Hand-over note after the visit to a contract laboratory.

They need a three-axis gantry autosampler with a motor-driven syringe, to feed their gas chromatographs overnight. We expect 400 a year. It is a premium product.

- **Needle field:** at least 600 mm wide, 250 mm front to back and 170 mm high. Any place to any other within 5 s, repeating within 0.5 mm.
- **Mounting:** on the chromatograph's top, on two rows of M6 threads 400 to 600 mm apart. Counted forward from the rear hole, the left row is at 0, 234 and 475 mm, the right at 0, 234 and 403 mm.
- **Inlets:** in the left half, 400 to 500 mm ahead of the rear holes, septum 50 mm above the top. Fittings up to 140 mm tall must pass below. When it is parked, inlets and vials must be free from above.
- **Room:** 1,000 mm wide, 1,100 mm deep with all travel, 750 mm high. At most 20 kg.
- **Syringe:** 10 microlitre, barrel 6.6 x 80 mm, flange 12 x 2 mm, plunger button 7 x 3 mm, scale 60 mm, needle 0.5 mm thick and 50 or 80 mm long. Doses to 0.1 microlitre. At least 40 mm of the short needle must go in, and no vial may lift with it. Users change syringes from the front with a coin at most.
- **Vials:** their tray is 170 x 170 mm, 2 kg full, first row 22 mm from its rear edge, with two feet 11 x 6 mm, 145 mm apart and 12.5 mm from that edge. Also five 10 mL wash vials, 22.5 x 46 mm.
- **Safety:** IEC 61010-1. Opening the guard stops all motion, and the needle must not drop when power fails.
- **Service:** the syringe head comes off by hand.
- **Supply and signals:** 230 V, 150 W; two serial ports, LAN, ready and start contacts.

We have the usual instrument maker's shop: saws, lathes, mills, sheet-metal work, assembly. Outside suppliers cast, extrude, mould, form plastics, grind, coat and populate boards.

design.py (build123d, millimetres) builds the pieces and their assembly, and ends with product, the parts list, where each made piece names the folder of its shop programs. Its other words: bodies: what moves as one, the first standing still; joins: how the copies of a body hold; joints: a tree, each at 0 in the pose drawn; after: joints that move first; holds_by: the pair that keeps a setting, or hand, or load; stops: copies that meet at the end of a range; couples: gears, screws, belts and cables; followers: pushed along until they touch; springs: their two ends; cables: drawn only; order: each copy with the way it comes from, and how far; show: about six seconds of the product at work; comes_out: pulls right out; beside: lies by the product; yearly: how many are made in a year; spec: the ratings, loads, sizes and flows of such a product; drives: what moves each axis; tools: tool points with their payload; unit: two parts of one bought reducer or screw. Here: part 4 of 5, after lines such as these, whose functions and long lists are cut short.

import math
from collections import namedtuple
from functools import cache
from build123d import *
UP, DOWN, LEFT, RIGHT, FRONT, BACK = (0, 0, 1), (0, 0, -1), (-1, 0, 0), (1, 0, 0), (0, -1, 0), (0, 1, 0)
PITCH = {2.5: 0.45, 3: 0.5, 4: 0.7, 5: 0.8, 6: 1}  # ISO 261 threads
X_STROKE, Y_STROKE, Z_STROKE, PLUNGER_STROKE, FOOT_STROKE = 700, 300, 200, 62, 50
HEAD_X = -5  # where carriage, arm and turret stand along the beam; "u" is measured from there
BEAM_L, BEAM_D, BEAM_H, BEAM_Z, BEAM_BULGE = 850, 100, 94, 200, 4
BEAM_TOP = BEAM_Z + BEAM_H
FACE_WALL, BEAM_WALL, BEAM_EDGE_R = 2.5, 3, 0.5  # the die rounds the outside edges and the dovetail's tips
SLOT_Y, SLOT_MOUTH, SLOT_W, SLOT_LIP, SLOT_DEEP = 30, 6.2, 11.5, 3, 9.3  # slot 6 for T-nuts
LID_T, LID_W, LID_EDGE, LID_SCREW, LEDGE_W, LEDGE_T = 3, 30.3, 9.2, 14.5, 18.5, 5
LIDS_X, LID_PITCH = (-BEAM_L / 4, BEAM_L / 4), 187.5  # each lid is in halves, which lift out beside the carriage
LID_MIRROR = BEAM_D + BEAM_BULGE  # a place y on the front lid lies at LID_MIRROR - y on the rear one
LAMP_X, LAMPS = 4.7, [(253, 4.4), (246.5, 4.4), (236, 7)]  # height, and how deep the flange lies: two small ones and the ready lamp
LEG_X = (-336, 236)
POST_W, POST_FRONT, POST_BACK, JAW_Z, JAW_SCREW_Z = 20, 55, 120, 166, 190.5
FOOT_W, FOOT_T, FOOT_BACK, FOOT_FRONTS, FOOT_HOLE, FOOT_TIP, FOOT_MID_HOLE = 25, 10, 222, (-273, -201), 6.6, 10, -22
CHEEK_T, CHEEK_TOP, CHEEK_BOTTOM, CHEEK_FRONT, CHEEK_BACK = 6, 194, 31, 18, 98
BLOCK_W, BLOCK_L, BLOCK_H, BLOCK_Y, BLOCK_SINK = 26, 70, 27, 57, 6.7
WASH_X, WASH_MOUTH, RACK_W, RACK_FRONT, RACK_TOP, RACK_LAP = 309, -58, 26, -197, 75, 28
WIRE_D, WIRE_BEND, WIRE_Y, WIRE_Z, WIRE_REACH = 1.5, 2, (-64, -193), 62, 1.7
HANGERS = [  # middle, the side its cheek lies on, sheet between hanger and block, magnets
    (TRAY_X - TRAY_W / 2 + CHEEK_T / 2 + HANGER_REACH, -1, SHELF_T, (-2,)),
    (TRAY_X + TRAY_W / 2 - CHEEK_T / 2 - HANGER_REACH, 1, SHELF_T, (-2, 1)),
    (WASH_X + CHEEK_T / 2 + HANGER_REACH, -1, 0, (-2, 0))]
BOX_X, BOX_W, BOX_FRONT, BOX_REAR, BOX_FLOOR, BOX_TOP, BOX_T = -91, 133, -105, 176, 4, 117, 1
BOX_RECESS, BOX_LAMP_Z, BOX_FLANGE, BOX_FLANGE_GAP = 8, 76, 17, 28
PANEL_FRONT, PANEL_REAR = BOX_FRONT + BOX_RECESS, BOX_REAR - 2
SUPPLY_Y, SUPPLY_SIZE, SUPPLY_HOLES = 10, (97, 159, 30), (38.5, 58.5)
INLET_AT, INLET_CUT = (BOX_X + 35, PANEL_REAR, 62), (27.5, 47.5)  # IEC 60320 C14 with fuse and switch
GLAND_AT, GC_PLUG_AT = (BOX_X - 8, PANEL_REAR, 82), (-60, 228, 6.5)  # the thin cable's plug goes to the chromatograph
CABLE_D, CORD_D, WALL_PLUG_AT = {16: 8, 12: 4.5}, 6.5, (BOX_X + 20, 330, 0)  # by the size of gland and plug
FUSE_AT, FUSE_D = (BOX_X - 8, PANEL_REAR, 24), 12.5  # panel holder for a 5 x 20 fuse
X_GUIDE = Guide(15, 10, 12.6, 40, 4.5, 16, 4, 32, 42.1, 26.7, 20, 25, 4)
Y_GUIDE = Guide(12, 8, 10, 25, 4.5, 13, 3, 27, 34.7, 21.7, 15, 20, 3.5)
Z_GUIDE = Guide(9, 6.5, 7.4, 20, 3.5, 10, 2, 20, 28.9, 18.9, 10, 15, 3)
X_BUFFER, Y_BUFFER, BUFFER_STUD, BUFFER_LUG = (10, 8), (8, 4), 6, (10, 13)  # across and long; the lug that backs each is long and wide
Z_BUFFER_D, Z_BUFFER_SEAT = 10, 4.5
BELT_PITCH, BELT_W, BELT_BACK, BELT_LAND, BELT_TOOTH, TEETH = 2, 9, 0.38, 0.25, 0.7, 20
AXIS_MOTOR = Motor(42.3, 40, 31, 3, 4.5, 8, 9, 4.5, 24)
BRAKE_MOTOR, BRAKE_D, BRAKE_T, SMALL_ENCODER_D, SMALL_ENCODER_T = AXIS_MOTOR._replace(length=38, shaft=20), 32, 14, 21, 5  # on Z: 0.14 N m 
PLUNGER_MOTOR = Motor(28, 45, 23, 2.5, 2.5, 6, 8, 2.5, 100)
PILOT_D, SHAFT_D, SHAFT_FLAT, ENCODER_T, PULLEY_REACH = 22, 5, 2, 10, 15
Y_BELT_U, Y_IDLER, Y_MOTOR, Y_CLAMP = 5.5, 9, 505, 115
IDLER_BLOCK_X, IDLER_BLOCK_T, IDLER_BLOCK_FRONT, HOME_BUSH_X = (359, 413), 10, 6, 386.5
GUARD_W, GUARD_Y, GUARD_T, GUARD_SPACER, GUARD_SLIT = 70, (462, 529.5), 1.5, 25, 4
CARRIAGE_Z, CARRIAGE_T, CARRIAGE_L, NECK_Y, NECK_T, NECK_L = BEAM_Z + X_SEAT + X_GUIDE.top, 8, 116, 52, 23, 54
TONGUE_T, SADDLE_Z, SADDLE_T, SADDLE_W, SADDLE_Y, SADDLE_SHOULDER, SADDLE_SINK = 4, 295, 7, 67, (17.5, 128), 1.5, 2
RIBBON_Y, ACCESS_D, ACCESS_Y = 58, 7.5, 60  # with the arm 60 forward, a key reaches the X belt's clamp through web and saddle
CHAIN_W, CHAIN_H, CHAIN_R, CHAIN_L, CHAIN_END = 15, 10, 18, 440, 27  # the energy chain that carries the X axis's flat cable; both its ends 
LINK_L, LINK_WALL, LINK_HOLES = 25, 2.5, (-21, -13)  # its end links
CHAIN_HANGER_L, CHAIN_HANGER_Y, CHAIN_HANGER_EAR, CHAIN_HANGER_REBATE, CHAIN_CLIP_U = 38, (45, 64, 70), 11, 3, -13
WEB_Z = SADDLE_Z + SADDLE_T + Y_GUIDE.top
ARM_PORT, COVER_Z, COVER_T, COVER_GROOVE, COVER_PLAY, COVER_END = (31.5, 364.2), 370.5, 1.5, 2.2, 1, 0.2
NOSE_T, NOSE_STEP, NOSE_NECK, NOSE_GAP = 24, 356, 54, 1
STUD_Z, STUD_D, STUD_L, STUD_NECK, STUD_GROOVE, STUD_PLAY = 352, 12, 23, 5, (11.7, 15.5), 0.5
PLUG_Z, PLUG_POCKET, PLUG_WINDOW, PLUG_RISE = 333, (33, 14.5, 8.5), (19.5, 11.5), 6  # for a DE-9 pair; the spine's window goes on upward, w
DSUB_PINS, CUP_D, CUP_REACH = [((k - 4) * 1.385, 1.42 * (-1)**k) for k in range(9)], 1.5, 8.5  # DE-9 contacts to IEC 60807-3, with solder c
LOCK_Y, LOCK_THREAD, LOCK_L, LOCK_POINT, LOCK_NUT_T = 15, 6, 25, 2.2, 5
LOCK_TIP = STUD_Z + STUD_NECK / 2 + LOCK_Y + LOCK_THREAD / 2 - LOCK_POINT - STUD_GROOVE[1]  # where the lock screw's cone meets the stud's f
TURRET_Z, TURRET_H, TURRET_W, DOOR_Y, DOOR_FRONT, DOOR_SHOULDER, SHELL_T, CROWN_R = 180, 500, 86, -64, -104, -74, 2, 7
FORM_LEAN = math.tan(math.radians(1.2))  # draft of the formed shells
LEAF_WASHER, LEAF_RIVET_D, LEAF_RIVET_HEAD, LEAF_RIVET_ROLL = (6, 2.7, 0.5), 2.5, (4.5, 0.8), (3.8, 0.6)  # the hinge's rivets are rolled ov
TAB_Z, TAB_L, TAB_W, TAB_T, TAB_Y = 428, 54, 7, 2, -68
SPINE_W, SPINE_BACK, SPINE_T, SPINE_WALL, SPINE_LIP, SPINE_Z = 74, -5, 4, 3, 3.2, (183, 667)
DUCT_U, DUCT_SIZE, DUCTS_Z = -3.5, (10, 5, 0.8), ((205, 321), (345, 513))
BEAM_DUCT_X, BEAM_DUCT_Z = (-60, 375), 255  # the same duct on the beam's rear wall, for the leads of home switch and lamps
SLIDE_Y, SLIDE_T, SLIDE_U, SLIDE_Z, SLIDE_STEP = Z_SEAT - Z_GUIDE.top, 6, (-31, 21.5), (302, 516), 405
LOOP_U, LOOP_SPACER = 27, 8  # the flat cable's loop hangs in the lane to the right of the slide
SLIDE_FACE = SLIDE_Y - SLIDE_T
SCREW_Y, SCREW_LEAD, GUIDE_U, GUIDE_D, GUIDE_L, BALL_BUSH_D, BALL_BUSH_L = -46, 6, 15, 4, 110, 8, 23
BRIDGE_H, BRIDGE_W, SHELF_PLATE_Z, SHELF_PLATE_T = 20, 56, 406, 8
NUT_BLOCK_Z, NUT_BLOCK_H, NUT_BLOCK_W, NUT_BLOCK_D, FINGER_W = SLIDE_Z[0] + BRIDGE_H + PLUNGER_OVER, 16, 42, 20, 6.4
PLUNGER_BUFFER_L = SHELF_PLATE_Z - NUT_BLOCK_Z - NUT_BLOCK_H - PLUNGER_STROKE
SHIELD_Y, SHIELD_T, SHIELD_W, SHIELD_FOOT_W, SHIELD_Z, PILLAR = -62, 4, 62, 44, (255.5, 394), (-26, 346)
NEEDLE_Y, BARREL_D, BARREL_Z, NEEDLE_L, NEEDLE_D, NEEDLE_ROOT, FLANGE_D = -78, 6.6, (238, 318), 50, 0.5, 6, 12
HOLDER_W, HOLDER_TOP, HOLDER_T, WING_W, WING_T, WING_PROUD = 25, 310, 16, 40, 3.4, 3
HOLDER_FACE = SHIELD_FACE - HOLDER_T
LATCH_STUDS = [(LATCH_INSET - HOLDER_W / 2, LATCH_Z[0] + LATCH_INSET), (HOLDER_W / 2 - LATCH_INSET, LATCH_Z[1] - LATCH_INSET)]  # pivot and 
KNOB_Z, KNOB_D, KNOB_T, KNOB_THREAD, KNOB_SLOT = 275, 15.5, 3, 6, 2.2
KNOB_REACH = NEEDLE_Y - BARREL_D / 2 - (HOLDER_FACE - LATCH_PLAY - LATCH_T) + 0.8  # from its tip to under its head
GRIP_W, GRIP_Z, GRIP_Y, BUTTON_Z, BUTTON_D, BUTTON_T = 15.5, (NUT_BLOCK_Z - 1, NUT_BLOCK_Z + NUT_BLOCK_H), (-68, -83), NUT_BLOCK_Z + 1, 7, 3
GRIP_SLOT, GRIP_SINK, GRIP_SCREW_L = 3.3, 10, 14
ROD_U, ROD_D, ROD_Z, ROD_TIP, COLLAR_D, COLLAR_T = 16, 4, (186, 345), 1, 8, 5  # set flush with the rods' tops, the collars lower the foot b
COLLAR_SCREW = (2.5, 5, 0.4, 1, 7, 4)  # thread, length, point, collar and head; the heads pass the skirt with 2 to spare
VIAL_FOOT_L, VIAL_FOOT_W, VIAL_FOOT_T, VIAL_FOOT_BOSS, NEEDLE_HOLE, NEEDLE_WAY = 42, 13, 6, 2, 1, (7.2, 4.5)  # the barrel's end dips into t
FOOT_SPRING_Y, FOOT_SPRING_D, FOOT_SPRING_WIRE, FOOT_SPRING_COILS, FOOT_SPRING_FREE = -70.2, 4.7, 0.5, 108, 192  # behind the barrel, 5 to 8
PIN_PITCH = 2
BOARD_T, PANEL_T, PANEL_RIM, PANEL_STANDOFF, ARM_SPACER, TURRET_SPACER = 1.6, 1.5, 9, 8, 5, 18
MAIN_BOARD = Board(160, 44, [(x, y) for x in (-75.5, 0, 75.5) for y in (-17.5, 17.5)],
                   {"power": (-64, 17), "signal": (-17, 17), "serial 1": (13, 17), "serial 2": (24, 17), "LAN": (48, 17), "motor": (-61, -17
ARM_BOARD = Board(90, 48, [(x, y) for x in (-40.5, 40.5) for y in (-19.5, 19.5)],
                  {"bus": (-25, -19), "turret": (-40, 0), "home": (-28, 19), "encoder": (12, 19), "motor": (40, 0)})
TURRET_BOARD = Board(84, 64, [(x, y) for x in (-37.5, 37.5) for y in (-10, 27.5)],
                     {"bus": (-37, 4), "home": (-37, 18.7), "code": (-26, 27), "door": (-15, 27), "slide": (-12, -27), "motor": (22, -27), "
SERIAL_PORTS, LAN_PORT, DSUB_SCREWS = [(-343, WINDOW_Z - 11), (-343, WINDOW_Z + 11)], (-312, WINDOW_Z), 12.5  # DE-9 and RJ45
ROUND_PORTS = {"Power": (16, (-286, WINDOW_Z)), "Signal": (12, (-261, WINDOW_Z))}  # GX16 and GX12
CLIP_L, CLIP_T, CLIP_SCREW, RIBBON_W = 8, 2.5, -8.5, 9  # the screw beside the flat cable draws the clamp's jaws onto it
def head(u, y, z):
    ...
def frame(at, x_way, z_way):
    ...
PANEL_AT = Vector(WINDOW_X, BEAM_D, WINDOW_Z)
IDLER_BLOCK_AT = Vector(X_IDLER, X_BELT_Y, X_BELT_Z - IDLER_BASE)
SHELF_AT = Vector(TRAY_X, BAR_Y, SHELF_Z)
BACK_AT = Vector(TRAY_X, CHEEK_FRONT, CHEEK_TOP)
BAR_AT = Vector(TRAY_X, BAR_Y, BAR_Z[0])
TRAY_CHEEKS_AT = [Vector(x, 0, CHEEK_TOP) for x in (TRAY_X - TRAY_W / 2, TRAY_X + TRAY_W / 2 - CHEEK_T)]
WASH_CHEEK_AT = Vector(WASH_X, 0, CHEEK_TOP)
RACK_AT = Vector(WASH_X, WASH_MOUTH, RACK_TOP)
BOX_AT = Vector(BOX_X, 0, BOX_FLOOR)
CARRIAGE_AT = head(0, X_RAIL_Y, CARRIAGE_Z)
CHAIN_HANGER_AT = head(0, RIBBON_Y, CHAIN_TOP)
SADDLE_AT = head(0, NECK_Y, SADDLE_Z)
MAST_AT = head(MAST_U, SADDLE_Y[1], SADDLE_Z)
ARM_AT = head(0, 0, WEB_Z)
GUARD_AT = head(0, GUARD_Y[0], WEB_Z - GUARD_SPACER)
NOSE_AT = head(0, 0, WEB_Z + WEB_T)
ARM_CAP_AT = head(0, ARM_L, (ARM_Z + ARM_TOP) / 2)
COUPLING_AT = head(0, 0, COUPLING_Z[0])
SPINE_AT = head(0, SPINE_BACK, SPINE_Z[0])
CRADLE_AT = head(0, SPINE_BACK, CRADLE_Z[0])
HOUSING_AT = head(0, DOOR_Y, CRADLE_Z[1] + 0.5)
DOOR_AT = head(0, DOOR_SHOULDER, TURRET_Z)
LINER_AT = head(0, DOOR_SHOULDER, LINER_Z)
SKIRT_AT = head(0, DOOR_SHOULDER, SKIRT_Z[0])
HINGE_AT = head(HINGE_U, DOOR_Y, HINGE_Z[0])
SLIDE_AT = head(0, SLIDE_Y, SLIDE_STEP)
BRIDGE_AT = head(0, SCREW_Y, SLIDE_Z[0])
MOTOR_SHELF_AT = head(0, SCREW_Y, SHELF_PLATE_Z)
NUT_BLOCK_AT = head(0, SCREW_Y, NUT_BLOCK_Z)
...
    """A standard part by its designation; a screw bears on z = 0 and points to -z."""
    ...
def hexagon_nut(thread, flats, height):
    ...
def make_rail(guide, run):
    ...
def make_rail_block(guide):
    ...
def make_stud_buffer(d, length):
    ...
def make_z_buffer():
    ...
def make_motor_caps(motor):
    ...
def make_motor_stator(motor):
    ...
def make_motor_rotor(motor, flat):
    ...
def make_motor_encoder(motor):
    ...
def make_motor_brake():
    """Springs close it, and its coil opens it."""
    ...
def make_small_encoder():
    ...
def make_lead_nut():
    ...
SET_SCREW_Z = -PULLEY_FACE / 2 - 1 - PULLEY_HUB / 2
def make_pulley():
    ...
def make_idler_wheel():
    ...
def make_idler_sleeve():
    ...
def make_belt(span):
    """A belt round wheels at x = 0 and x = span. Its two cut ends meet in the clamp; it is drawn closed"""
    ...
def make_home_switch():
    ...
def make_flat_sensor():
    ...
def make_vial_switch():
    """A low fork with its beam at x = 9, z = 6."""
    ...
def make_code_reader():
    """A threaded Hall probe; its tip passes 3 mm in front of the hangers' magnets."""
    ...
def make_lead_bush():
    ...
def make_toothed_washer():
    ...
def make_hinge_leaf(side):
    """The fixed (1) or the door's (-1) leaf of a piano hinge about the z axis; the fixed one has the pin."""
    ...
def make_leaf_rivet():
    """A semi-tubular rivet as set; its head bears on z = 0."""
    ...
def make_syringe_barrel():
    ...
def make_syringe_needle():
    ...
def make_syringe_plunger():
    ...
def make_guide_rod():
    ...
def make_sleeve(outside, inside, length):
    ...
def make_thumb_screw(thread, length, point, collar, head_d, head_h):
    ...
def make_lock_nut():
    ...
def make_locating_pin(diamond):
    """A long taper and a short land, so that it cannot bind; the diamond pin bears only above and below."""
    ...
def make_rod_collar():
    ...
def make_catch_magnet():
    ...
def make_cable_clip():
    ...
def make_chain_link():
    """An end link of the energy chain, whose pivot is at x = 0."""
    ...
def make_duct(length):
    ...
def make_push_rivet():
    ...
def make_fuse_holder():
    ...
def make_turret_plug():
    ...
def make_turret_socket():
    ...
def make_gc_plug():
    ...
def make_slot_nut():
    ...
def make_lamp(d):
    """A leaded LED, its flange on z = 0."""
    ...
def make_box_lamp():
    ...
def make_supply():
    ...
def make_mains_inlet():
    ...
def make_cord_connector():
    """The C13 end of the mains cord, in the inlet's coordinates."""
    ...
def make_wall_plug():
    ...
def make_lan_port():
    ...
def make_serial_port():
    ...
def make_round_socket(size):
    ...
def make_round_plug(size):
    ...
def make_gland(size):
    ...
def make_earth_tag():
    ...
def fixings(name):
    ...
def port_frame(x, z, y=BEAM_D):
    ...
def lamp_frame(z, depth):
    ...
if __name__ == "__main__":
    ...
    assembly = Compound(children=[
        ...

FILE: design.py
        *[Pos(x, y, BEAM_TOP) * Rot(Z=turn) * make_beam_lid() for y, turn in ((LID_SCREW, 0), (LID_MIRROR - LID_SCREW, 180)) for x in LIDS_X],  # Beam lid
        frame((-BEAM_L / 2, BEAM_D / 2, BEAM_Z + BEAM_H / 2), FRONT, LEFT) * make_left_cap(),  # Left cap-1
        frame((BEAM_L / 2, BEAM_D / 2, BEAM_Z + BEAM_H / 2), BACK, RIGHT) * make_right_cap(),  # Right cap-1
        *[lamp_frame(*lamp) * make_lamp(3) for lamp in LAMPS[:2]],  # Status lamp
        lamp_frame(*LAMPS[2]) * make_lamp(5),  # Ready lamp-1
        Pos(PANEL_AT) * make_port_panel(),  # Port panel-1
        MAIN_BOARD_AT * make_main_board(),  # Main board-1
        *[port_frame(*spot) * make_serial_port() for spot in SERIAL_PORTS],  # Serial port
        port_frame(*LAN_PORT, BEAM_D + PANEL_T) * make_lan_port(),  # LAN port-1
        port_frame(*ROUND_PORTS["Power"][1]) * make_round_socket(16),  # Power socket-1
        port_frame(*ROUND_PORTS["Power"][1], BEAM_D + PANEL_T) * hexagon_nut(16, 18, 2),  # Power socket nut-1
        port_frame(*ROUND_PORTS["Power"][1]) * make_round_plug(16),  # Power plug-1
        port_frame(*ROUND_PORTS["Signal"][1]) * make_round_socket(12),  # Signal socket-1
        port_frame(*ROUND_PORTS["Signal"][1], BEAM_D + PANEL_T) * hexagon_nut(12, 14, 2),  # Signal socket nut-1
        port_frame(*ROUND_PORTS["Signal"][1]) * make_round_plug(12),  # Signal plug-1
        Pos(LEG_X[0], 0) * make_long_foot(),  # Long foot-1
        Pos(LEG_X[1], 0) * make_short_foot(),  # Short foot-1
        *[Pos(x, POST_FRONT, FOOT_T) * make_post() for x in LEG_X],  # Post
        *[Pos(x, POST_FRONT, JAW_Z) * make_post_jaw() for x in LEG_X],  # Post jaw
        Pos(TRAY_CHEEKS_AT[0]) * make_left_cheek(),  # Left cheek-1
        Pos(TRAY_CHEEKS_AT[1]) * make_right_cheek(),  # Right cheek-1
        Pos(BACK_AT) * make_holder_back(),  # Holder back-1
        Pos(SHELF_AT) * make_holder_shelf(),  # Holder shelf-1
        Pos(BAR_AT) * make_holder_bar(),  # Holder bar-1
        *[Pos(x, SLOT_Y, BEAM_Z) * make_hanger() for x, *_ in HANGERS],  # Hanger
        *[Pos(x, BLOCK_Y, CHEEK_TOP - sheet) * Rot(Z=90 + 90 * side) * make_hanger_block() for x, side, sheet, _ in HANGERS],  # Hanger block
        *[Pos(x, SLOT_Y, BEAM_Z + SLOT_LIP) * make_slot_nut() for x, *_ in HANGERS],  # Slot nut
        Pos(WASH_CHEEK_AT) * make_wash_cheek(),  # Wash cheek-1
        Pos(RACK_AT) * make_wash_rack(),  # Wash rack-1
        Pos(WASH_X, WIRE_Y[0], WIRE_Z) * make_retaining_wire(),  # Retaining wire-1
        Pos(BOX_AT) * make_box_chassis(),  # Box chassis-1
        Pos(BOX_AT) * make_box_hood(),  # Box hood-1
        Pos(BOX_X, SUPPLY_Y, BOX_FLOOR + BOX_T) * make_supply(),  # Power supply-1
        frame(INLET_AT, LEFT, BACK) * make_mains_inlet(),  # Mains inlet-1
        frame(INLET_AT, LEFT, BACK) * make_cord_connector(),  # Cord connector-1
        frame(WALL_PLUG_AT, BACK, LEFT) * Pos(Y=-18) * make_wall_plug(),  # Wall plug-1
        frame((BOX_X, PANEL_FRONT, BOX_LAMP_Z), RIGHT, FRONT) * make_box_lamp(),  # Power lamp-1
        frame((BOX_X, PANEL_FRONT + BOX_T, BOX_LAMP_Z), RIGHT, BACK) * hexagon_nut(6, 8, 2),  # Power lamp nut-1
        frame(GLAND_AT, RIGHT, BACK) * make_gland(16),  # Power gland-1
        frame(GLAND_AT, RIGHT, FRONT) * Pos(Z=BOX_T) * hexagon_nut(16, 20, 4),  # Power gland nut-1
        frame(GC_PLUG_AT, UP, LEFT) * make_gc_plug(),  # GC plug-1
        frame(FUSE_AT, RIGHT, BACK) * make_fuse_holder(),  # Fuse holder-1
        frame(FUSE_AT, RIGHT, FRONT) * Pos(Z=BOX_T) * hexagon_nut(FUSE_D, 16, 3),  # Fuse holder nut-1
        *[at * Pos(Z=BOX_T) * make_toothed_washer() for at in EARTHS_AT],  # Earth washer
        *[at * Pos(Z=BOX_T + 0.5) * make_earth_tag() for at in EARTHS_AT],  # Earth tag
        X_RAIL_AT * make_rail(X_GUIDE, X_RUN),  # X rail-1
        Y_RAIL_AT * make_rail(Y_GUIDE, Y_RUN),  # Y rail-1
        Z_RAIL_AT * make_rail(Z_GUIDE, Z_RUN),  # Z rail-1
        *[at * make_rail_block(X_GUIDE) for at in X_BLOCKS_AT],  # X block
        *[at * make_rail_block(Y_GUIDE) for at in Y_BLOCKS_AT],  # Y block
        *[at * make_rail_block(Z_GUIDE) for at in Z_BLOCKS_AT],  # Z block
        *[at * make_stud_buffer(*X_BUFFER) for at in X_BUFFERS_AT],  # X buffer
        *[at * make_stud_buffer(*Y_BUFFER) for at in Y_BUFFERS_AT],  # Y buffer
        *[at * make_z_buffer() for at in Z_BUFFERS_AT],  # Z buffer
        *[at * make_x_stop() for at in X_STOPS_AT],  # X stop
        *[at * make_y_stop() for at in Y_STOPS_AT],  # Y stop
        *[at * make_motor_caps(AXIS_MOTOR) for at in MOTORS_AT[:2]],  # Motor caps
        *[at * make_motor_stator(AXIS_MOTOR) for at in MOTORS_AT[:2]],  # Motor stator
        *[at * make_motor_rotor(AXIS_MOTOR, True) for at in MOTORS_AT[:2]],  # Motor rotor
        *[at * make_motor_encoder(AXIS_MOTOR) for at in MOTORS_AT[:2]],  # Motor encoder
        MOTORS_AT[2] * make_motor_caps(BRAKE_MOTOR),  # Z motor caps-1
        MOTORS_AT[2] * make_motor_stator(BRAKE_MOTOR),  # Z motor stator-1
        MOTORS_AT[2] * make_motor_rotor(BRAKE_MOTOR, True),  # Z motor rotor-1
        MOTORS_AT[2] * make_motor_brake(),  # Z motor brake-1
        MOTORS_AT[2] * make_small_encoder(),  # Z motor encoder-1
        *[at * make_motor_mount() for at in MOUNTS_AT],  # Motor mount
        *[at * make_pulley() for at in PULLEYS_AT],  # Pulley
        *[at * frame((SHAFT_FLAT + 5, 0, SET_SCREW_Z), UP, RIGHT) * make_standard("ISO4026 M3x5") for at in PULLEYS_AT],  # Pulley set screw
        *[at * make_idler_wheel() for at in IDLERS_AT],  # Idler wheel
        *[at * make_idler_sleeve() for at in IDLERS_AT],  # Idler sleeve
        Pos(IDLER_BLOCK_AT) * make_idler_block(),  # Idler block-1
        IDLERS_AT[0] * Rot(Z=180) * make_belt(BELT_SPANS[0]),  # X belt-1
        IDLERS_AT[1] * Rot(Z=180) * make_belt(BELT_SPANS[1]),  # Y belt-1
        IDLERS_AT[2] * make_belt(BELT_SPANS[2]),  # Z belt-1
        *[at * make_belt_clamp() for at in CLAMPS_AT],  # Belt clamp
        *[at * make_home_switch() for at in HOMES_AT],  # Home switch
        Pos(CARRIAGE_AT) * make_x_carriage(),  # X carriage-1
        Pos(CHAIN_HANGER_AT) * make_chain_hanger(),  # Chain hanger-1
        *[at * make_chain_link() for at in LINKS_AT],  # Chain link
        Pos(SADDLE_AT) * make_saddle(),  # Saddle-1
        Pos(MAST_AT) * make_cable_mast(),  # Cable mast-1
        Pos(ARM_AT) * make_cross_arm(),  # Cross arm-1
        Pos(head(0, NOSE_T + COVER_END, COVER_Z)) * make_arm_cover(),  # Arm cover-1
        frame(ARM_CAP_AT, LEFT, BACK) * make_arm_cap(),  # Arm cap-1
        Pos(GUARD_AT) * make_pulley_guard(),  # Pulley guard-1
        *[Pos(spot) * Pos(Z=GUARD_T) * make_sleeve(6, 3.2, GUARD_SPACER) for spot in FIXINGS["Guard screw"].spots],  # Guard spacer
        Pos(NOSE_AT) * make_arm_nose(),  # Arm nose-1
        ARM_BOARD_AT * make_arm_board(),  # Arm board-1
        *[Pos(spot) * make_sleeve(5, 3.2, ARM_SPACER) for spot in board_holes(ARM_BOARD, ARM_BOARD_AT, -ARM_SPACER)],  # Arm board spacer
        frame(head(0, PLUG_POCKET[2], PLUG_Z), RIGHT, FRONT) * make_turret_socket(),  # Turret socket-1
        frame(head(0, 0, PLUG_Z), LEFT, BACK) * make_turret_plug(),  # Turret plug-1
        Pos(head(0, LOCK_Y, LOCK_TIP + LOCK_L)) * make_thumb_screw(LOCK_THREAD, LOCK_L, LOCK_POINT, 10, 24, 5),  # Turret lock screw-1
        Pos(LOCK_AT) * make_lock_nut(),  # Turret lock nut-1
        DOWELS_AT[0] * make_locating_pin(False),  # Coupling dowel-1
        DOWELS_AT[1] * make_locating_pin(True),  # Diamond dowel-1
        Pos(COUPLING_AT) * make_coupling_plate(),  # Coupling plate-1
        frame(head(0, 0, STUD_Z), RIGHT, BACK) * make_draw_stud(),  # Draw stud-1
        Pos(SPINE_AT) * make_turret_spine(),  # Turret spine-1
        Pos(CRADLE_AT) * make_turret_cradle(),  # Turret cradle-1
        Pos(HOUSING_AT) * make_turret_housing(),  # Turret housing-1
        Pos(LINER_AT) * make_drive_cover(),  # Drive cover-1
        rivet_frame() * make_push_rivet(),  # Cover rivet-1
        Pos(SKIRT_AT) * make_turret_skirt(),  # Turret skirt-1
        Pos(DOOR_AT) * make_door(),  # Door-1
        Pos(head(TURRET_W / 2 - (DOOR_Y - TAB_Y) * FORM_LEAN, TAB_Y, TAB_Z)) * make_door_tab(),  # Door tab-1
        *[at * make_catch_magnet() for at in CATCHES_AT],  # Catch magnet
        Pos(HINGE_AT) * make_hinge_leaf(1),  # Fixed leaf-1
        Pos(HINGE_AT) * make_hinge_leaf(-1),  # Door leaf-1
        *[at * make_leaf_rivet() for at in LEAF_RIVETS_AT],  # Leaf rivet
        *[at * Pos(Z=-LEAF_GRIP) * make_sleeve(*LEAF_WASHER) for at in LEAF_RIVETS_AT],  # Leaf washer

        TURRET_BOARD_AT * make_turret_board(),  # Turret board-1
        *[frame(spot, UP, FRONT) * make_sleeve(5, 3.2, TURRET_SPACER) for spot in board_holes(TURRET_BOARD, TURRET_BOARD_AT, -TURRET_SPACER)],  # Turret board spacer
        DOOR_SWITCH_AT * make_flat_sensor(),  # Door switch-1
        CODE_READER_AT * make_code_reader(),  # Code reader-1
        *[at * make_lead_bush() for at in BUSHES_AT],  # Lead bush
        *[at * make_cable_clip() for at in CLIPS_AT],  # Cable clip
        CLIPS_AT[5] * Pos(0, CLIP_SCREW, -LOOP_SPACER) * make_sleeve(6, 2.7, LOOP_SPACER),  # Clip spacer-1
        Pos(head(DUCT_U, SPINE_BACK - SPINE_T, DUCTS_Z[0][0])) * make_duct(DUCTS_Z[0][1] - DUCTS_Z[0][0]),  # Lower duct-1
        Pos(head(DUCT_U, SPINE_BACK - SPINE_T, DUCTS_Z[1][0])) * make_duct(DUCTS_Z[1][1] - DUCTS_Z[1][0]),  # Upper duct-1
        frame((BEAM_DUCT_X[0], BEAM_D - BEAM_WALL, BEAM_DUCT_Z), DOWN, RIGHT) * make_duct(BEAM_DUCT_X[1] - BEAM_DUCT_X[0]),  # Beam duct-1
        Pos(SLIDE_AT) * make_z_slide(),  # Z slide-1
        Pos(BRIDGE_AT) * make_slide_bridge(),  # Slide bridge-1
        Pos(MOTOR_SHELF_AT) * make_motor_shelf(),  # Motor shelf-1
        *[Pos(head(u, SCREW_Y, SHELF_PLATE_Z + SHELF_PLATE_T - 1 - GUIDE_L)) * make_guide_rod() for u in (-GUIDE_U, GUIDE_U)],  # Guide rod
        *[Pos(head(u, SCREW_Y, NUT_BLOCK_Z + NUT_BLOCK_H + PLUNGER_STROKE)) * make_sleeve(10, GUIDE_D - 0.1, PLUNGER_BUFFER_L) for u in (-GUIDE_U, GUIDE_U)],  # Plunger buffer
        PLUNGER_MOTOR_AT * make_motor_caps(PLUNGER_MOTOR),  # Plunger motor caps-1
        PLUNGER_MOTOR_AT * make_motor_stator(PLUNGER_MOTOR),  # Plunger motor stator-1
        PLUNGER_MOTOR_AT * make_motor_rotor(PLUNGER_MOTOR, False),  # Plunger lead screw-1
        PLUNGER_MOTOR_AT * make_motor_encoder(PLUNGER_MOTOR),  # Plunger encoder-1
        Pos(NUT_BLOCK_AT) * Pos(Z=NUT_BLOCK_H) * make_lead_nut(),  # Plunger nut-1
        Pos(NUT_BLOCK_AT) * make_nut_block(),  # Nut block-1
        *[Pos(NUT_BLOCK_AT) * Pos(u, 0, NUT_BLOCK_H - BALL_BUSH_L) * make_sleeve(BALL_BUSH_D, GUIDE_D + 0.01, BALL_BUSH_L) for u in (-GUIDE_U, GUIDE_U)],  # Ball bush
        Pos(GRIP_AT) * make_plunger_grip(),  # Plunger grip-1
        Pos(head(0, NEEDLE_Y, BUTTON_Z + BUTTON_T + GRIP_SCREW_L)) * make_thumb_screw(3, GRIP_SCREW_L, 0.4, 2, 6.5, 6),  # Button screw-1
        PLUNGER_HOME_AT * make_flat_sensor(),  # Reflex switch-1
        VIAL_SWITCH_AT * make_vial_switch(),  # Vial switch-1
        frame(head(PILLAR[0], SLIDE_FACE, PILLAR[1]), RIGHT, FRONT) * make_sleeve(6, 3.2, SLIDE_FACE - SHIELD_Y),  # Pillar-1
        Pos(SHIELD_AT) * make_shield(),  # Shield-1
        Pos(HOLDER_AT) * make_syringe_holder(),  # Syringe holder-1
        Pos(SEAT_AT) * make_flange_seat(),  # Flange seat-1
        Pos(KEEPER_AT) * make_flange_keeper(),  # Flange keeper-1
        Pos(LATCH_AT) * make_latch_plate(),  # Latch plate-1
        *[frame(head(u, HOLDER_FACE, z), RIGHT, FRONT) * make_latch_stud() for u, z in LATCH_STUDS],  # Latch stud
        frame(KNOB_AT, (1, 0, -1), FRONT) * make_latch_knob(),  # Latch knob-1
        Pos(head(0, NEEDLE_Y, BARREL_Z[0])) * make_syringe_barrel(),  # Syringe barrel-1
        Pos(head(0, NEEDLE_Y, BARREL_Z[0])) * make_syringe_needle(),  # Syringe needle-1
        Pos(head(0, NEEDLE_Y, BARREL_Z[0])) * make_syringe_plunger(),  # Syringe plunger-1
        Pos(VIAL_FOOT_AT) * make_vial_foot(),  # Vial foot-1
        Pos(NEEDLE_GUIDE_AT) * make_needle_guide(),  # Needle guide-1
        Pos(GUIDE_WIRE_AT) * make_guide_wire(),  # Guide wire-1
        *[Pos(head(u, NEEDLE_Y, ROD_Z[0])) * make_foot_rod() for u in (-ROD_U, ROD_U)],  # Foot rod
        Pos(head(-ROD_U, NEEDLE_Y, HOLDER_TOP)) * make_rod_collar(),  # Rod collar-1
        Pos(head(ROD_U, NEEDLE_Y, HOLDER_TOP)) * make_flag_collar(),  # Flag collar-1
        *[frame(head(u, NEEDLE_Y - ROD_D / 2 - COLLAR_SCREW[1], HOLDER_TOP + COLLAR_T / 2), RIGHT, FRONT) * make_thumb_screw(*COLLAR_SCREW) for u in (-ROD_U, ROD_U)],  # Collar screw
        Pos(head(0, FOOT_SPRING_Y, ROD_Z[0] + VIAL_FOOT_T)) * make_foot_spring(),  # Foot spring-1
        *fixings("Foot screw"),  # Foot screw
        *fixings("Jaw screw"),  # Jaw screw
        *fixings("X rail screw"),  # X rail screw
        *fixings("X stop screw"),  # X stop screw
        *fixings("X motor screw"),  # X motor screw
        *fixings("X mount screw"),  # X mount screw
        *fixings("Idler block screw"),  # Idler block screw
        *fixings("X idler screw"),  # X idler screw
        *fixings("X home screw"),  # X home screw
        *fixings("Beam clip screw"),  # Beam clip screw
        *fixings("Fixed link screw"),  # Fixed link screw
        *fixings("Lid screw"),  # Lid screw
        *fixings("Left cap screw"),  # Left cap screw
        *fixings("Right cap screw"),  # Right cap screw
        *fixings("Panel screw"),  # Panel screw
        *fixings("Board standoff"),  # Board standoff
        *fixings("Main board screw"),  # Main board screw
        *fixings("Port screw"),  # Port screw
        *fixings("Holder hanger screw"),  # Holder hanger screw
        *fixings("Wash hanger screw"),  # Wash hanger screw
        *fixings("Hanger bolt"),  # Hanger bolt
        *fixings("Hanger stop screw"),  # Hanger stop screw
        *fixings("Left bar screw"),  # Left bar screw
        *fixings("Right bar screw"),  # Right bar screw
        *fixings("Shelf screw"),  # Shelf screw
        *fixings("Shelf nut"),  # Shelf nut
        *fixings("Rack screw"),  # Rack screw
        *fixings("Left hood screw"),  # Left hood screw
        *fixings("Right hood screw"),  # Right hood screw
        *fixings("Left clinch nut"),  # Left clinch nut
        *fixings("Right clinch nut"),  # Right clinch nut
        *fixings("Supply screw"),  # Supply screw
        *fixings("Earth stud"),  # Earth stud
        *fixings("Earth nut"),  # Earth nut
        *fixings("Hood stud"),  # Hood stud
        *fixings("Hood nut"),  # Hood nut
        *fixings("Box foot"),  # Box foot
        *fixings("X block screw"),  # X block screw
        *fixings("X clamp screw"),  # X clamp screw
        *fixings("Neck clip screw"),  # Neck clip screw
        *fixings("Chain hanger screw"),  # Chain hanger screw
        *fixings("Moving link screw"),  # Moving link screw
        *fixings("Chain clip screw"),  # Chain clip screw
        *fixings("Saddle dowel"),  # Saddle dowel
        *fixings("Saddle screw"),  # Saddle screw
        *fixings("Y block screw"),  # Y block screw
        *fixings("Y clamp screw"),  # Y clamp screw
        *fixings("Mast clip screw"),  # Mast clip screw
        *fixings("Mast screw"),  # Mast screw
        *fixings("Y rail screw"),  # Y rail screw
        *fixings("Y stop screw"),  # Y stop screw
        *fixings("Y motor screw"),  # Y motor screw
        *fixings("Y idler screw"),  # Y idler screw
        *fixings("Y home screw"),  # Y home screw
        *fixings("Guard screw"),  # Guard screw
        *fixings("Arm board screw"),  # Arm board screw
        *fixings("Left nose screw"),  # Left nose screw
        *fixings("Right nose screw"),  # Right nose screw
        *fixings("Socket screw"),  # Socket screw
        *fixings("Plug screw"),  # Plug screw
        *fixings("Arm clip screw"),  # Arm clip screw
        *fixings("Arm clip nut"),  # Arm clip nut
        *fixings("Spine clip screw"),  # Spine clip screw
        *fixings("Arm cap screw"),  # Arm cap screw
        *fixings("Coupling screw"),  # Coupling screw
        *fixings("Draw stud screw"),  # Draw stud screw
        *fixings("Z rail screw"),  # Z rail screw
        *fixings("Z buffer screw"),  # Z buffer screw
        *fixings("Z motor screw"),  # Z motor screw
        *fixings("Z mount screw"),  # Z mount screw
        *fixings("Z idler screw"),  # Z idler screw
        *fixings("Z home screw"),  # Z home screw
        *fixings("Turret board screw"),  # Turret board screw
        *fixings("Door switch screw"),  # Door switch screw
        *fixings("Left liner screw"),  # Left liner screw
        *fixings("Right liner screw"),  # Right liner screw
        *fixings("Housing screw"),  # Housing screw
        *fixings("Cradle screw"),  # Cradle screw
        *fixings("Door magnet"),  # Door magnet
        *fixings("Holder magnet"),  # Holder magnet
        *fixings("Wash magnet"),  # Wash magnet
        *fixings("Z block screw"),  # Z block screw
        *fixings("Z clamp screw"),  # Z clamp screw
        *fixings("Slide clip screw"),  # Slide clip screw
        *fixings("Bridge screw"),  # Bridge screw
        *fixings("Motor shelf screw"),  # Motor shelf screw
        *fixings("Plunger motor screw"),  # Plunger motor screw
        *fixings("Plunger home screw"),  # Plunger home screw
        *fixings("Vial switch screw"),  # Vial switch screw
        *fixings("Shield screw"),  # Shield screw
        *fixings("Pillar screw"),  # Pillar screw
        *fixings("Holder screw"),  # Holder screw
        *fixings("Seat screw"),  # Seat screw
        *fixings("Foot set screw"),  # Foot set screw
        *fixings("Spring pin"),  # Spring pin
        *fixings("Nut screw"),  # Nut screw
        *fixings("Grip screw"),  # Grip screw
    ])


def copies(name, *numbers):
    """The named copies of a piece; of a fixing, all of them."""
    return [f"{name}-{k}" for k in numbers or range(1, len(FIXINGS[name].spots) + 1)]


def one(*names):
    return [f"{name}-1" for name in names]


def carried(body):
    return [copy for name, fixing in FIXINGS.items() if fixing.body == body for copy in copies(name)]


def made(material, finish, names, **more):
    return {name: {"folder": name.lower().replace(" ", "_"), "material": material, "finish": finish, **more} for name in names}


def bought(name, material, finish, grams, **more):
    return {"bought": name, "material": material, "finish": finish, "grams": grams, **more}


def threads(size, depth, way, spots, male=False, pitch=None):
    return [{"male": male, "d": size, "pitch": pitch or PITCH[size], "from": list(spot), "to": list(Vector(spot) + Vector(way) * depth)} for spot in spots]


def motor_pieces(names, motor, title, grams):
    looks = [("aluminium A380", "aluminium"), ("electrical steel M400-50A", "black paint"), ("stainless steel 303", "steel"), ("PC", "black plastic")]
    pieces = {name: bought(title, *look, mass) for name, look, mass in zip(names, looks, grams)}
    pieces[names[0]]["threads"] = threads(motor.thread, motor.deep, DOWN, square(motor.holes, motor.holes, 0))
    return pieces


def guide_pieces(axis, guide, run, per_mm, block_grams):
    return {f"{axis} rail": bought(f"miniature profile rail {guide.width} x {int(run)}", "stainless steel 420", "steel", round(per_mm * run)),
            f"{axis} block": bought(f"miniature ball block {guide.width}", "stainless steel 420", "steel", block_grams, threads=threads(3, guide.deep, DOWN, square(guide.along, guide.across, guide.top)))}


def round_port_pieces(name, size, pins):
    return {f"{name} socket": bought(f"GX{size} panel socket, {pins}", "brass C360", "nickel", size - 6, threads=threads(size, 11.5, UP, [(0, 0, 0)], True, 1)),
            f"{name} socket nut": bought(f"panel nut M{size} x 1", "brass C360", "nickel", 1, threads=threads(size, 2, UP, [(0, 0, 0)], pitch=1)),
            f"{name} plug": bought(f"GX{size} cable plug, {pins}", "zinc", "nickel", size, threads=threads(size, 6.5, UP, [(0, 0, 5)], pitch=1))}


def put(way, travel, *names):
    return {"put": [copy for name in names for copy in ([name] if isinstance(name, str) else name)], "from": list(way), "travel": travel}


def lead_in(name, *moves):
    """A way in of several straight moves, from the place outward."""
    return {"put": put(UP, 0, name)["put"], "path": [list(move) for move in moves]}


def first(*names):
    return {"put": put(UP, 0, *names)["put"]}


def fit(*names):
    """One step for each fixing, along its own axis."""
    return [put(-Vector(FIXINGS[name].way), float(FIXINGS[name].part.split("x")[-1].split("M")[-1]) + 6, copies(name)) for name in names]


def group(name, *steps):
    return {"group": name, "steps": list(steps)}


def axis_motor(k):
    return [f"Motor {part}-{k}" for part in ("caps", "stator", "rotor", "encoder")]


def belting(axis, k, clear):
    """Belt and clamp go in as one. The belt is threaded round its wheels, with the motor slid in along its slots, and its cut ends are pressed edgewise into the loose clamp
    in the open, `clear` from the carrier. Only then is the clamp run under its carrier and screwed to it; the motor is pulled back to tension the belt."""
    place = CLAMPS_AT[k - 1]
    return [lead_in(f"Belt clamp-{k}", Vector(way_of(place, LEFT)) * clear, Vector(way_of(place)) * 70), {"put": one(f"{axis} belt"), "in_place": "threaded"}, *fit(f"{axis} clamp screw")]


def idler(k):
    return [f"Idler wheel-{k}", f"Idler sleeve-{k}"]


def way_of(place, way=UP):
    return [round(value) for value in (place * Pos(way)).position - place.position]


def spin(name, on, place):
    return {"name": name, "type": "hinge", "on": on, "moves": name, "at": list(place.position), "axis": way_of(place)}


def travel(name, on, moves, at, way, low, high):
    return {"name": name, "type": "slide", "on": on, "moves": moves, "at": list(at), "axis": list(way), "range": [low, high]}


def stop(joint, at, *between):
    return {"joint": joint, "at": at, "between": list(between)}


def run(body, d, *corners):
    """A lead that goes straight from corner to corner, and rounds each with three diameters and a little."""
    corners = [Vector(corner) for corner in corners]
    ways = [(after - before).normalized() for before, after in zip(corners, corners[1:])]
    marks = [(corners[0], ways[0])]
    for corner, before, after in zip(corners[1:], ways, ways[1:]):
        reach = 3.2 * d * math.tan(math.radians(before.get_angle(after)) / 2)
        marks += [(corner - before * reach, before), (corner + after * reach, after)]
    return [[body, list(spot), list(way)] for spot, way in marks + [(corners[-1], ways[-1])]]


def drape(*spots):
    """A cable that hangs in one smooth line through these places."""
    spots = [Vector(spot) for spot in spots]
    return [["frame", list(spot), list((after - before).normalized())] for before, spot, after in zip(spots, spots[1:], spots[2:])]


def cable(d, finish, *parts):
    return {"d": d, "finish": finish, "through": [mark for part in parts for mark in part]}


def lead(body, d, *corners, finish="grey plastic"):
    return cable(d, finish, run(body, d, *corners))


def plug(board, place, name, lift=16, pin=0):
    """From a board's connector straight up; `pin` counts from the middle of its row, which lies along the nearest edge."""
    x, y = board.plugs[name]
    x, y = (x, y + PIN_PITCH * pin) if board.length / 2 - abs(x) < board.width / 2 - abs(y) else (x + PIN_PITCH * pin, y)
    return points(place, (x, y, BOARD_T + 5), (x, y, BOARD_T + lift))


def strands(body, apart, start, *corners, pins=(-1, 0, 1)):
    """The leads of a switch (supply, return, signal) or of a lamp, side by side. `start` gives each pin's first corners."""
    def strand(pin, side):
        return *start(pin), *[Vector(corner) + Vector(apart) * 0.9 * side for corner in corners[:-1]], Vector(corners[-1]) + Vector(apart) * PIN_PITCH * side

    return [lead(body, 0.8, *strand(pin, k - (len(pins) - 1) / 2), finish=f"{colour} plastic") for k, (pin, colour) in enumerate(zip(pins, ("red", "black", "yellow")))]


def pins_of(board, place, name):
    return lambda pin: plug(board, place, name, pin=pin)


def clipped(number, ahead=0, behind=0):
    """The flat cable's way through a clip."""
    return points(CLIPS_AT[number - 1], *[(x, 0, CLIP_T / 2) for x in (-CLIP_L / 2 - behind, CLIP_L / 2 + ahead)])


def cores(cups_y, ahead, sheath):
    """The bus's eight cores, from the solder cups of a DE-9 to their sheath."""
    return [lead("arm", 0.8, head(u, cups_y, PLUG_Z + z), head(u, cups_y + ahead, PLUG_Z + z), sheath) for u, z in DSUB_PINS[:8]]


def motor_leads(motor, place):
    """The sockets of windings and encoder, each with a place straight in front of it."""
    return [points(place, (motor.side / 2 + proud + 12, 0, z), (motor.side / 2 + proud, 0, z)) for proud, z in ((4, 3.5 - motor.length), (2, -6 - motor.length))]


def box_cables():
    terminal = {name: [(BOX_X + (3 - k) * 9.5, SUPPLY_Y + SUPPLY_SIZE[1] / 2 - 8, z) for z in (45, 22)] for k, name in enumerate(("L", "N", "PE", "0 V", "0 V lamp", "24 V", "24 V lamp"))}
    live, neutral, earth = [points(frame(INLET_AT, LEFT, BACK), (x, y, -32), (x, y, -44)) for x, y in ((-7, 14), (7, 14), (0, -12))]
    tag, bond_tag, hood_tag = [points(at, (0, 34, 24), (0, 34, 3.5), (0, 18, 3.5)) for at in EARTHS_AT]
    fuse_in, fuse_out = [points(frame(FUSE_AT, RIGHT, BACK), (x, 0, -30), (x, 0, -45)) for x in (-3, 3)]
    power, gc = Vector(GLAND_AT), Vector(GC_PLUG_AT)
    (power_x, port_z), (signal_x, _) = [spot for _, spot in ROUND_PORTS.values()]
    cord = frame(INLET_AT, LEFT, BACK) * Pos(0, -14, 43)
    wall = Vector(WALL_PLUG_AT) + (46, 0, 18)
    slack = [(-312, 186, 196), (-341, 190, 142), (-326, 205, 86), (-282, 240, 50), (-210, 262, 34), (-80, 275, 14), (60, 275, 14), (170, 268, 34), (250, 260, 50), (325, 252, 59), (356, 238, 44), (326, 222, 16), (275, 232, 10), (150, 240, 6), (40, 246, 22)]
    return [
        cable(CABLE_D[16], "#8d8f88 plastic", drape((power_x, 110, port_z), (power_x, 136, port_z), (power_x - 4, 168, port_z - 12), *slack, (-45, 250, 66), power + (14, 56, -1), power + (0, 22, 0), power + (0, -20, 0), power + (0, -40, 0))),
        cable(CABLE_D[12], "#8d8f88 plastic", drape((signal_x, 110, port_z), (signal_x, 136, port_z), (signal_x - 12, 170, port_z - 16), *[Vector(spot) + (-0.04 * spot[0], 12, -0.1 * spot[2]) for spot in slack],
                                                    gc + (60, 14, 2), gc + (25, 0, 0), gc, gc + (-25, 0, 0))),
        cable(CORD_D, "black rubber", drape(cord.position + (0, -20, 0), cord.position, cord.position + (22, 22, 2), (5, 228, 42), (36, 250, 36), (44, 296, 22), wall + (36, -3, 0), wall, wall + (-30, 0, 0))),
        lead("frame", 2, *live, live[1] + (0, -30, 0), *terminal["L"], finish="brown plastic"),
        lead("frame", 2, *neutral, neutral[1] + (-4, -30, 0), *terminal["N"], finish="blue plastic"),
        lead("frame", 2, *earth, earth[1] + (4, 0, -16), *tag, finish="green plastic"),
        lead("frame", 2, *tag[::-1], tag[0] + (-20, -25, 8), Vector(terminal["PE"][0]) + (0, 16, 0), *terminal["PE"], finish="green plastic"),
        lead("frame", 2, *bond_tag[::-1], bond_tag[0] + (10, -30, 6), *hood_tag, finish="green plastic"),
        lead("frame", 2, *fuse_in, fuse_in[1] + (-6, -20, 21), *terminal["24 V"], finish="red plastic"),
        lead("frame", 2, power + (-1, -20, 0), power + (-1, -45, 0), *fuse_out[::-1], finish="red plastic"),
        lead("frame", 2, power + (1, -20, 0), power + (1, -60, 0), *terminal["0 V"], finish="black plastic"),
        *[lead("frame", 1.2, (BOX_X + side, PANEL_FRONT + 14, BOX_LAMP_Z), (BOX_X + side, 20, BOX_LAMP_Z), *terminal[name], finish=finish) for side, name, finish in ((1, "0 V lamp", "black plastic"), (-1, "24 V lamp", "red plastic"))],
    ]


def beam_cables():
    def from_board(name):
        return plug(MAIN_BOARD, MAIN_BOARD_AT, name)

    lane = from_board("power")[1].Y
    windings, encoder = motor_leads(AXIS_MOTOR, MOTORS_AT[0])
    ports = {"power": (*ROUND_PORTS["Power"][1], 10, 3), "signal": (*ROUND_PORTS["Signal"][1], 10, 2), "serial 1": (*SERIAL_PORTS[0], 10, 2), "serial 2": (*SERIAL_PORTS[1], 10, 2), "LAN": (*LAN_PORT, 18.5, 2)}
    home, duct, mouth = HOMES_AT[0].position + (13, 0, 2), BEAM_D - BEAM_WALL - DUCT_SIZE[1] / 2, BEAM_DUCT_X[0] - 8
    cap, (*lamps_z, home_z) = BEAM_L / 2 + LAMP_X - 1, (BEAM_DUCT_Z + 1.9 * k - 3.1 for k in range(4))  # one above the other in the duct
    return [
        *[lead("frame", d, *from_board(name), (x, lane, z), (x, BEAM_D - deep, z)) for name, (x, z, deep, d) in ports.items()],
        lead("frame", 2.5, *from_board("motor"), *windings),
        lead("frame", 2, *from_board("encoder"), from_board("encoder")[1] + (-20, 0, -6), *encoder),
        *strands("frame", (0.3, 0.9, 0.3), pins_of(MAIN_BOARD, MAIN_BOARD_AT, "home"), (mouth, lane, home_z), (mouth, duct, home_z), (HOME_BUSH_X, duct, home_z), (HOME_BUSH_X, home.Y, home_z), (HOME_BUSH_X, home.Y, home.Z), home),
        *[wire for k, (z, depth) in enumerate(LAMPS) for wire in strands("frame", UP, pins_of(MAIN_BOARD, MAIN_BOARD_AT, "lamps"), (mouth, lane, lamps_z[2 - k]), (mouth, duct, lamps_z[2 - k]),
                                                                      (cap, duct, lamps_z[2 - k]), (cap, 30, z), (cap, depth + 4, z), pins=(k - 2, 1 + k // 2))],
    ]


def arm_cables():
    def from_board(name, lift=16):
        return plug(ARM_BOARD, ARM_BOARD_AT, name, lift)

    beam, hanger, riser, mast, wall = clipped(1, 1, 20), clipped(7, 1, 4)[::-1], clipped(2, 2, 2)[::-1], clipped(3, 6, 12)[::-1], clipped(4, 20, 4)[::-1]
    rebate, floor = CARRIAGE_Z - CHAIN_HANGER_REBATE / 2, SADDLE_Z + SADDLE_T + 2
    fixed, moving = [(at * Pos(Z=CHAIN_H / 2)).position for at in LINKS_AT]
    fixed_tail, moving_tail = [(at * Pos(-LINK_L, 0, LINK_WALL + 1)).position for at in LINKS_AT]
    bend = Vector((CHAIN_L - math.pi * CHAIN_R + fixed.X + moving.X) / 2, RIBBON_Y, fixed.Z + CHAIN_R)
    chain = [["frame", list(spot), list(way)] for spot, way in ((fixed, RIGHT), (bend + (0, 0, -CHAIN_R), RIGHT), (bend + (CHAIN_R, 0, 0), UP), (bend + (0, 0, CHAIN_R), LEFT))] + [["carriage", list(moving), list(LEFT)]]
    bus = plug(MAIN_BOARD, MAIN_BOARD_AT, "bus")
    windings, encoder = motor_leads(AXIS_MOTOR, MOTORS_AT[1])
    home = HOMES_AT[1].position + (0, 0, -1.5)
    return [
        cable(CHAIN_H, "black plastic", chain),  # the energy chain, whose upper run carries itself over 370 at most; its links are drawn as one round strand
        cable(1, "white plastic",  # the flat cable, 8 cores: it lies in the chain, and is 260 long between the arm's clamps; that rolling loop is drawn as a short bow
              run("frame", 1, *bus, (-70, bus[1].Y, beam[0].Z), *beam), [["frame", list(fixed_tail), list(RIGHT)], *chain, ["carriage", list(moving_tail), list(LEFT)]],
              run("carriage", 1, *hanger, (hanger[1].X, RIBBON_Y, rebate), (riser[0].X, RIBBON_Y, rebate), *riser, (riser[0].X, RIBBON_Y, floor), (mast[0].X, 85, floor), (mast[0].X, mast[0].Y, floor), *mast),
              run("arm", 1, *wall, *from_board("bus", 30)[::-1])),
        lead("arm", 2.5, *from_board("motor", 44), *windings),
        lead("arm", 2, *from_board("encoder", 39), *encoder),
        *strands("arm", RIGHT, pins_of(ARM_BOARD, ARM_BOARD_AT, "home"), head(-24, 340, WEB_Z + 9), head(Y_BELT_U, 100, WEB_Z + 12), head(Y_BELT_U, Y_CLAMP - 45, WEB_Z + 12), head(Y_BELT_U, Y_CLAMP - 45, home.Z), head(Y_BELT_U, home.Y - 14, home.Z)),
        lead("arm", 3, *from_board("turret"), head(-9, 330, PLUG_Z - 8), head(0, 70, PLUG_Z), head(0, 40, PLUG_Z)),
        *cores(PLUG_POCKET[2] + CUP_REACH, 8, head(0, 40, PLUG_Z)),
    ]


def turret_cables():
    def to_board(name):
        return plug(TURRET_BOARD, TURRET_BOARD_AT, name)[::-1]

    def switch(name, apart, *corners):
        return strands("arm", apart, pins_of(TURRET_BOARD, TURRET_BOARD_AT, name), *corners[::-1])

    def from_fan(pin):
        return [fan + (0.9 * pin, 0, 0), fan + (0.9 * pin, 0, 6)]

    over, duct = SLIDE_Z[1] + 5.5, SPINE_BACK - SPINE_T - DUCT_SIZE[1] / 2  # between the slide's top and the board; in the ducts behind the slide
    spine, (fan, loop_end) = clipped(5, 110, 2), clipped(6, 4, 2)
    windings, _ = motor_leads(BRAKE_MOTOR, MOTORS_AT[2])
    brake, encoder = [points(MOTORS_AT[2], (BRAKE_D / 2 + proud, 0, -BRAKE_MOTOR.length - z), (BRAKE_D / 2 + 18, 0, -BRAKE_MOTOR.length - z)) for proud, z in ((3, BRAKE_T / 2), (0, BRAKE_T + SMALL_ENCODER_T / 2))]
    small_windings, small_encoder = [[socket + (9, 0, 0), socket] for _, socket in motor_leads(PLUNGER_MOTOR, PLUNGER_MOTOR_AT)]
    door, code, home, vial, z_home = (place.position for place in (DOOR_SWITCH_AT, CODE_READER_AT, PLUNGER_HOME_AT, VIAL_SWITCH_AT, HOMES_AT[2]))
    wall_bush, shield_bush, vial_bush, home_bush = (place.position for place in BUSHES_AT[1:5])
    return [
        *cores(-CUP_REACH, duct + CUP_REACH, head(-1.5, duct, DUCTS_Z[1][0])),
        lead("arm", 2, head(-1.5, duct, DUCTS_Z[1][0]), head(-1.5, duct, over), head(-1.5, -46.6, over), *to_board("bus")),
        lead("arm", 2, head(-5.5, duct, code.Z + 3), head(-5.5, duct, over), head(-5.5, -35, over), head(-27, -46.6, over + 4), *to_board("code")),
        *switch("home", RIGHT, z_home + (0, -1.5, 14), z_home + (0, -1.5, 17), z_home + (0, -38, 17)),
        *switch("door", (0, 0.7, 0.7), door + (2.5, 3.5, 0), door + (5, 9, 0), (wall_bush.X + 2.6, wall_bush.Y, door.Z), wall_bush + (2.6, 0, 0), wall_bush + (-16, 0, 0), head(10, -52, wall_bush.Z + 8)),
        lead("arm", 2.5, *windings[::-1], *to_board("motor")),
        lead("arm", 2, *brake, *to_board("brake")),
        lead("arm", 2, *encoder, *to_board("encoder")),
        cable(1, "white plastic",  # the slide's flat cable, 14 cores: 282 long between its clamps, it rolls on a radius of 14.5; the hanging loop is drawn short
              run("arm", 1, *plug(TURRET_BOARD, TURRET_BOARD_AT, "slide"), head(LOOP_U, -46.6, over), (spine[0].X, spine[0].Y, over), *spine),
              run("slide", 1, loop_end, fan)),
        lead("slide", 1, fan, fan + (0, 0, 8), head(LOOP_U, SCREW_Y, fan.Z + 8), *small_windings),
        lead("slide", 1, fan, fan + (0, 0, 11), head(LOOP_U - 2, SCREW_Y - 2, fan.Z + 11), *small_encoder),
        *strands("slide", (0.7, 0.7, 0), from_fan, (home_bush.X, home_bush.Y, fan.Z + 4), home_bush + (0, 0, -12), home + (0, -1.5, 45), home + (0, -1.5, 3.5)),
        *strands("slide", (0.7, 0, 0.7), from_fan, (vial_bush.X, vial_bush.Y, fan.Z + 4), (vial_bush.X, vial_bush.Y, shield_bush.Z), shield_bush + (0, -4, 0), (shield_bush.X, vial.Y - 1.5, vial.Z - 5), vial + (2.5, -1, -5)),
    ]


GREY, DARK_GREY, BLUE, PALE = "#b9bcb2", "#7d8079", "#1f5fa8", "#c4c7bb"
ALUMINIUM, EXTRUDED, SHEET = "aluminium 6061-T6", "aluminium 6063-T6", "aluminium 5052-H32"
PLUNGER_UNIT = "NEMA 11 lead screw stepper 24 V 0.67 A 0.09 N m, lead 6, with encoder and anti-backlash nut"
Z_UNIT = "NEMA 17 stepper motor 24 V 1.2 A 0.42 N m with encoder and power-off brake 24 V 3 W 0.14 N m"
Z_MOTOR_PIECES = ("Z motor caps", "Z motor stator", "Z motor rotor", "Z motor encoder")
X_RANGE = (-X_STROKE / 2 - HEAD_X, X_STROKE / 2 - HEAD_X)
TURN_PER_MM = 360 / (TEETH * BELT_PITCH)
DOOR_OPEN, KNOB_LOOSE, KNOB_OUT = 150, 540, round(360 * KNOB_REACH / PITCH[KNOB_THREAD])
INLET_X = -230  # where a chromatograph's inlet would be, clear of the power box and the tray holder

product = {
    "name": "Gas chromatography autosampler",
    "yearly": 400,
    "pieces": {
        **made(EXTRUDED, f"{GREY} paint", ["Beam", "Cross arm"]),
        **made(EXTRUDED, "#3b3e3a paint", ["Turret spine"]),
        **made(SHEET, f"{GREY} paint", ["Beam lid", "Arm cover", "Port panel"]),
        **made(SHEET, "aluminium", ["Holder back", "Cable mast", "Pulley guard", "Flange keeper"]),
        **made(ALUMINIUM, f"{GREY} paint", ["Long foot", "Short foot", "Post", "Post jaw", "Hanger block"]),

        **made(ALUMINIUM, f"{DARK_GREY} paint", ["Left cheek", "Right cheek", "Wash cheek", "Wash rack"]),
        **made(ALUMINIUM, "black paint", ["Hanger", "Shield", "Z slide", "Slide bridge", "Motor shelf", "Vial foot"]),
        **made(ALUMINIUM, "aluminium", ["Holder bar", "Motor mount", "Idler block", "X carriage", "Saddle", "Arm nose", "Coupling plate", "Flange seat", "Latch plate", "Plunger grip", "Nut block", "Belt clamp",
                                        "X stop", "Y stop", "Chain hanger", "Flag collar", "Needle guide"]),
        **made("stainless steel 304", "stainless steel", ["Holder shelf", "Retaining wire", "Foot rod", "Foot spring", "Guide wire"]),
        **made("stainless steel 303", "stainless steel", ["Latch stud"]),
        **made("stainless steel 420", "stainless steel", ["Draw stud"]),
        **made("steel DC01", f"{GREY} paint", ["Box chassis", "Box hood"]),
        **made("ABS", f"{GREY} plastic", ["Left cap", "Right cap", "Arm cap"]),
        **made("ABS", f"{PALE} plastic", ["Drive cover", "Turret skirt"]),
        **made("ABS", f"{BLUE} plastic", ["Turret housing", "Turret cradle"]),
        **made("PC", "clear", ["Door", "Door tab"]),
        **made("acetal (POM)", "black plastic", ["Syringe holder", "Latch knob"]),
        **made("FR4", "green", ["Main board", "Arm board", "Turret board"]),
        **{name: {"bought": fixing.part} for name, fixing in FIXINGS.items()},
        **guide_pieces("X", X_GUIDE, X_RUN, 1.06, 59),
        **guide_pieces("Y", Y_GUIDE, Y_RUN, 0.65, 34),
        **guide_pieces("Z", Z_GUIDE, Z_RUN, 0.38, 16),
        **{f"{axis} buffer": bought(f"polyurethane buffer {d} x {length}, 90 Shore A, on a steel plate with stud M3 x {BUFFER_STUD}", "TPU", "black rubber", grams, threads=threads(3, BUFFER_STUD, DOWN, [(0, 0, 0)], True))
           for axis, (d, length), grams in (("X", X_BUFFER, 1.4), ("Y", Y_BUFFER, 0.8))},
        "Z buffer": bought(f"polyurethane buffer {Z_BUFFER_D} x {Z_GUIDE.top - 1}, 95 Shore A", "TPU", "black rubber", 0.7),
        **motor_pieces(("Motor caps", "Motor stator", "Motor rotor", "Motor encoder"), AXIS_MOTOR, "NEMA 17 stepper motor 24 V 1.2 A 0.42 N m with encoder", (53, 165, 62, 14)),
        **motor_pieces(Z_MOTOR_PIECES, BRAKE_MOTOR, Z_UNIT, (53, 152, 60, 4)),
        "Z motor brake": bought(Z_UNIT, "mild steel S235", "zinc steel", 70),
        **motor_pieces(("Plunger motor caps", "Plunger motor stator", "Plunger lead screw", "Plunger encoder"), PLUNGER_MOTOR, PLUNGER_UNIT, (20, 85, 45, 8)),
        "Plunger nut": bought(PLUNGER_UNIT, "acetal (POM)", "black plastic", 3),
        "Pulley": bought("GT2 pulley, 20 teeth, 9 wide, bore 5", ALUMINIUM, "aluminium", 6, threads=threads(3, 5.5, RIGHT, [(SHAFT_D / 2, 0, SET_SCREW_Z)])),
        "Pulley set screw": {"bought": "ISO4026 M3x5"},
        "Idler wheel": bought("GT2 idler on ball bearings, 20 teeth, 9 wide", ALUMINIUM, "aluminium", 4),
        "Idler sleeve": bought("GT2 idler on ball bearings, 20 teeth, 9 wide", "bearing steel 100Cr6", "steel", 3),
        **{f"{axis} belt": bought(f"GT2 open timing belt, 9 wide, cut to {2 * span + TEETH * BELT_PITCH}", "rubber CR", "black rubber", round(span * 0.025)) for axis, span in zip("XYZ", BELT_SPANS)},
        "Plunger buffer": bought(f"polyurethane buffer sleeve 10 x {PLUNGER_BUFFER_L}", "TPU", "black rubber", 0.3),
        "Guide rod": bought(f"hardened and ground guide shaft 4 h6 x {GUIDE_L}", "stainless steel 420", "steel", 11),
        "Ball bush": bought("long linear ball bush 4 x 8 x 23", "bearing steel 100Cr6", "steel", 5),
        "Home switch": bought("slotted photo switch 5 V", "PC", "black plastic", 2),
        "Reflex switch": bought("convergent reflective photo switch 5 V, 2 to 6 mm", "PC", "black plastic", 1),
        "Vial switch": bought("miniature slotted photo switch 5 V, slot 3", "PC", "black plastic", 1),
        "Door switch": bought("Hall switch 5 V", "PC", "black plastic", 1),
        "Code reader": bought("linear Hall probe M5, 3.3 V", "brass C360", "nickel", 3, threads=threads(5, 12, UP, [(0, 0, 0)], True)),
        "Lead bush": bought("rubber grommet 4.5 x 3", "rubber EPDM", "black rubber", 0.1),
        "Cable clip": bought("screw-down flat cable clamp for 9 x 1", "PA6", "white plastic", 0.3),
        "Chain link": bought(f"energy chain {CHAIN_W} x {CHAIN_H} outside, radius {CHAIN_R}, {CHAIN_L} long, with its two end links", "PA6-GF30", "black plastic", 16),  # each end link is counted with half of the chain
        "Clip spacer": bought("spacer 2.7 x 6 x 8", ALUMINIUM, "aluminium", 0.5),
        **{name: bought(f"self-adhesive wiring duct 10 x 5 with snap lid, cut to {top - low}", "PVC", "black plastic", round(0.03 * (top - low), 1)) for name, (low, top) in zip(("Lower duct", "Upper duct", "Beam duct"), (*DUCTS_Z, BEAM_DUCT_X))},
        "Cover rivet": bought("push rivet 4, head 6", "PA6", f"{DARK_GREY} plastic", 0.1),
        "Leaf rivet": bought("semi-tubular rivet 2.5 x 5, oval head, steel, grips 3.5", "cold-heading steel C10C", "zinc steel", 0.2, set=True),
        "Leaf washer": bought("washer 2.7 x 6 x 0.5", "stainless steel 304", "steel", 0.1),
        "Catch magnet": bought("block magnet 20 x 4 x 2", "neodymium", "nickel", 1.2),
        "Rod collar": bought("set collar DIN 705 A4", "stainless steel 303", "steel", 1.4, threads=threads(2.5, 2, FRONT, [(0, -ROD_D / 2, COLLAR_T / 2)])),
        "Earth washer": bought("toothed lock washer DIN 6798 A4.3", "spring steel", "zinc steel", 0.1),
        "Fixed leaf": bought("piano hinge 20 x 0.8, cut to 281", "stainless steel 304", f"{BLUE} paint", 27),
        "Door leaf": bought("piano hinge 20 x 0.8, cut to 281", "stainless steel 304", f"{BLUE} paint", 21),
        "Syringe barrel": bought("GC syringe 10 microlitre, needle 50", "glass", "clear", 7),
        "Syringe needle": bought("GC syringe 10 microlitre, needle 50", "stainless steel 304", "steel", 0.1),
        "Syringe plunger": bought("GC syringe 10 microlitre, needle 50", "stainless steel 304", "steel", 0.7),
        "Arm board spacer": bought("spacer 3.2 x 5 x 5", "PA6", "white plastic", 0.1),
        "Turret board spacer": bought("spacer 3.2 x 5 x 18", "PA6", "white plastic", 0.3),
        "Guard spacer": bought("spacer 3.2 x 6 x 25", "PA6", "white plastic", 0.6),
        "Pillar": bought("spacer 3.2 x 6 x 32", ALUMINIUM, "aluminium", 2),
        "Turret lock screw": bought("knurled thumb screw M6 x 25, hardened cone point", "stainless steel 420", "steel", 32, threads=threads(LOCK_THREAD, LOCK_L, DOWN, [(0, 0, 0)], True)),
        "Turret lock nut": bought("knurled lock nut M6, 20 x 5", "stainless steel 303", "steel", 11, threads=threads(LOCK_THREAD, LOCK_NUT_T, UP, [(0, 0, 0)])),
        "Button screw": bought("knurled thumb screw M3 x 14", "stainless steel 303", "blackened steel", 2.5, threads=threads(3, GRIP_SCREW_L, DOWN, [(0, 0, 0)], True)),
        "Collar screw": bought("knurled thumb screw M2.5 x 5", "stainless steel 303", "blackened steel", 1.4, threads=threads(COLLAR_SCREW[0], COLLAR_SCREW[1], DOWN, [(0, 0, 0)], True)),
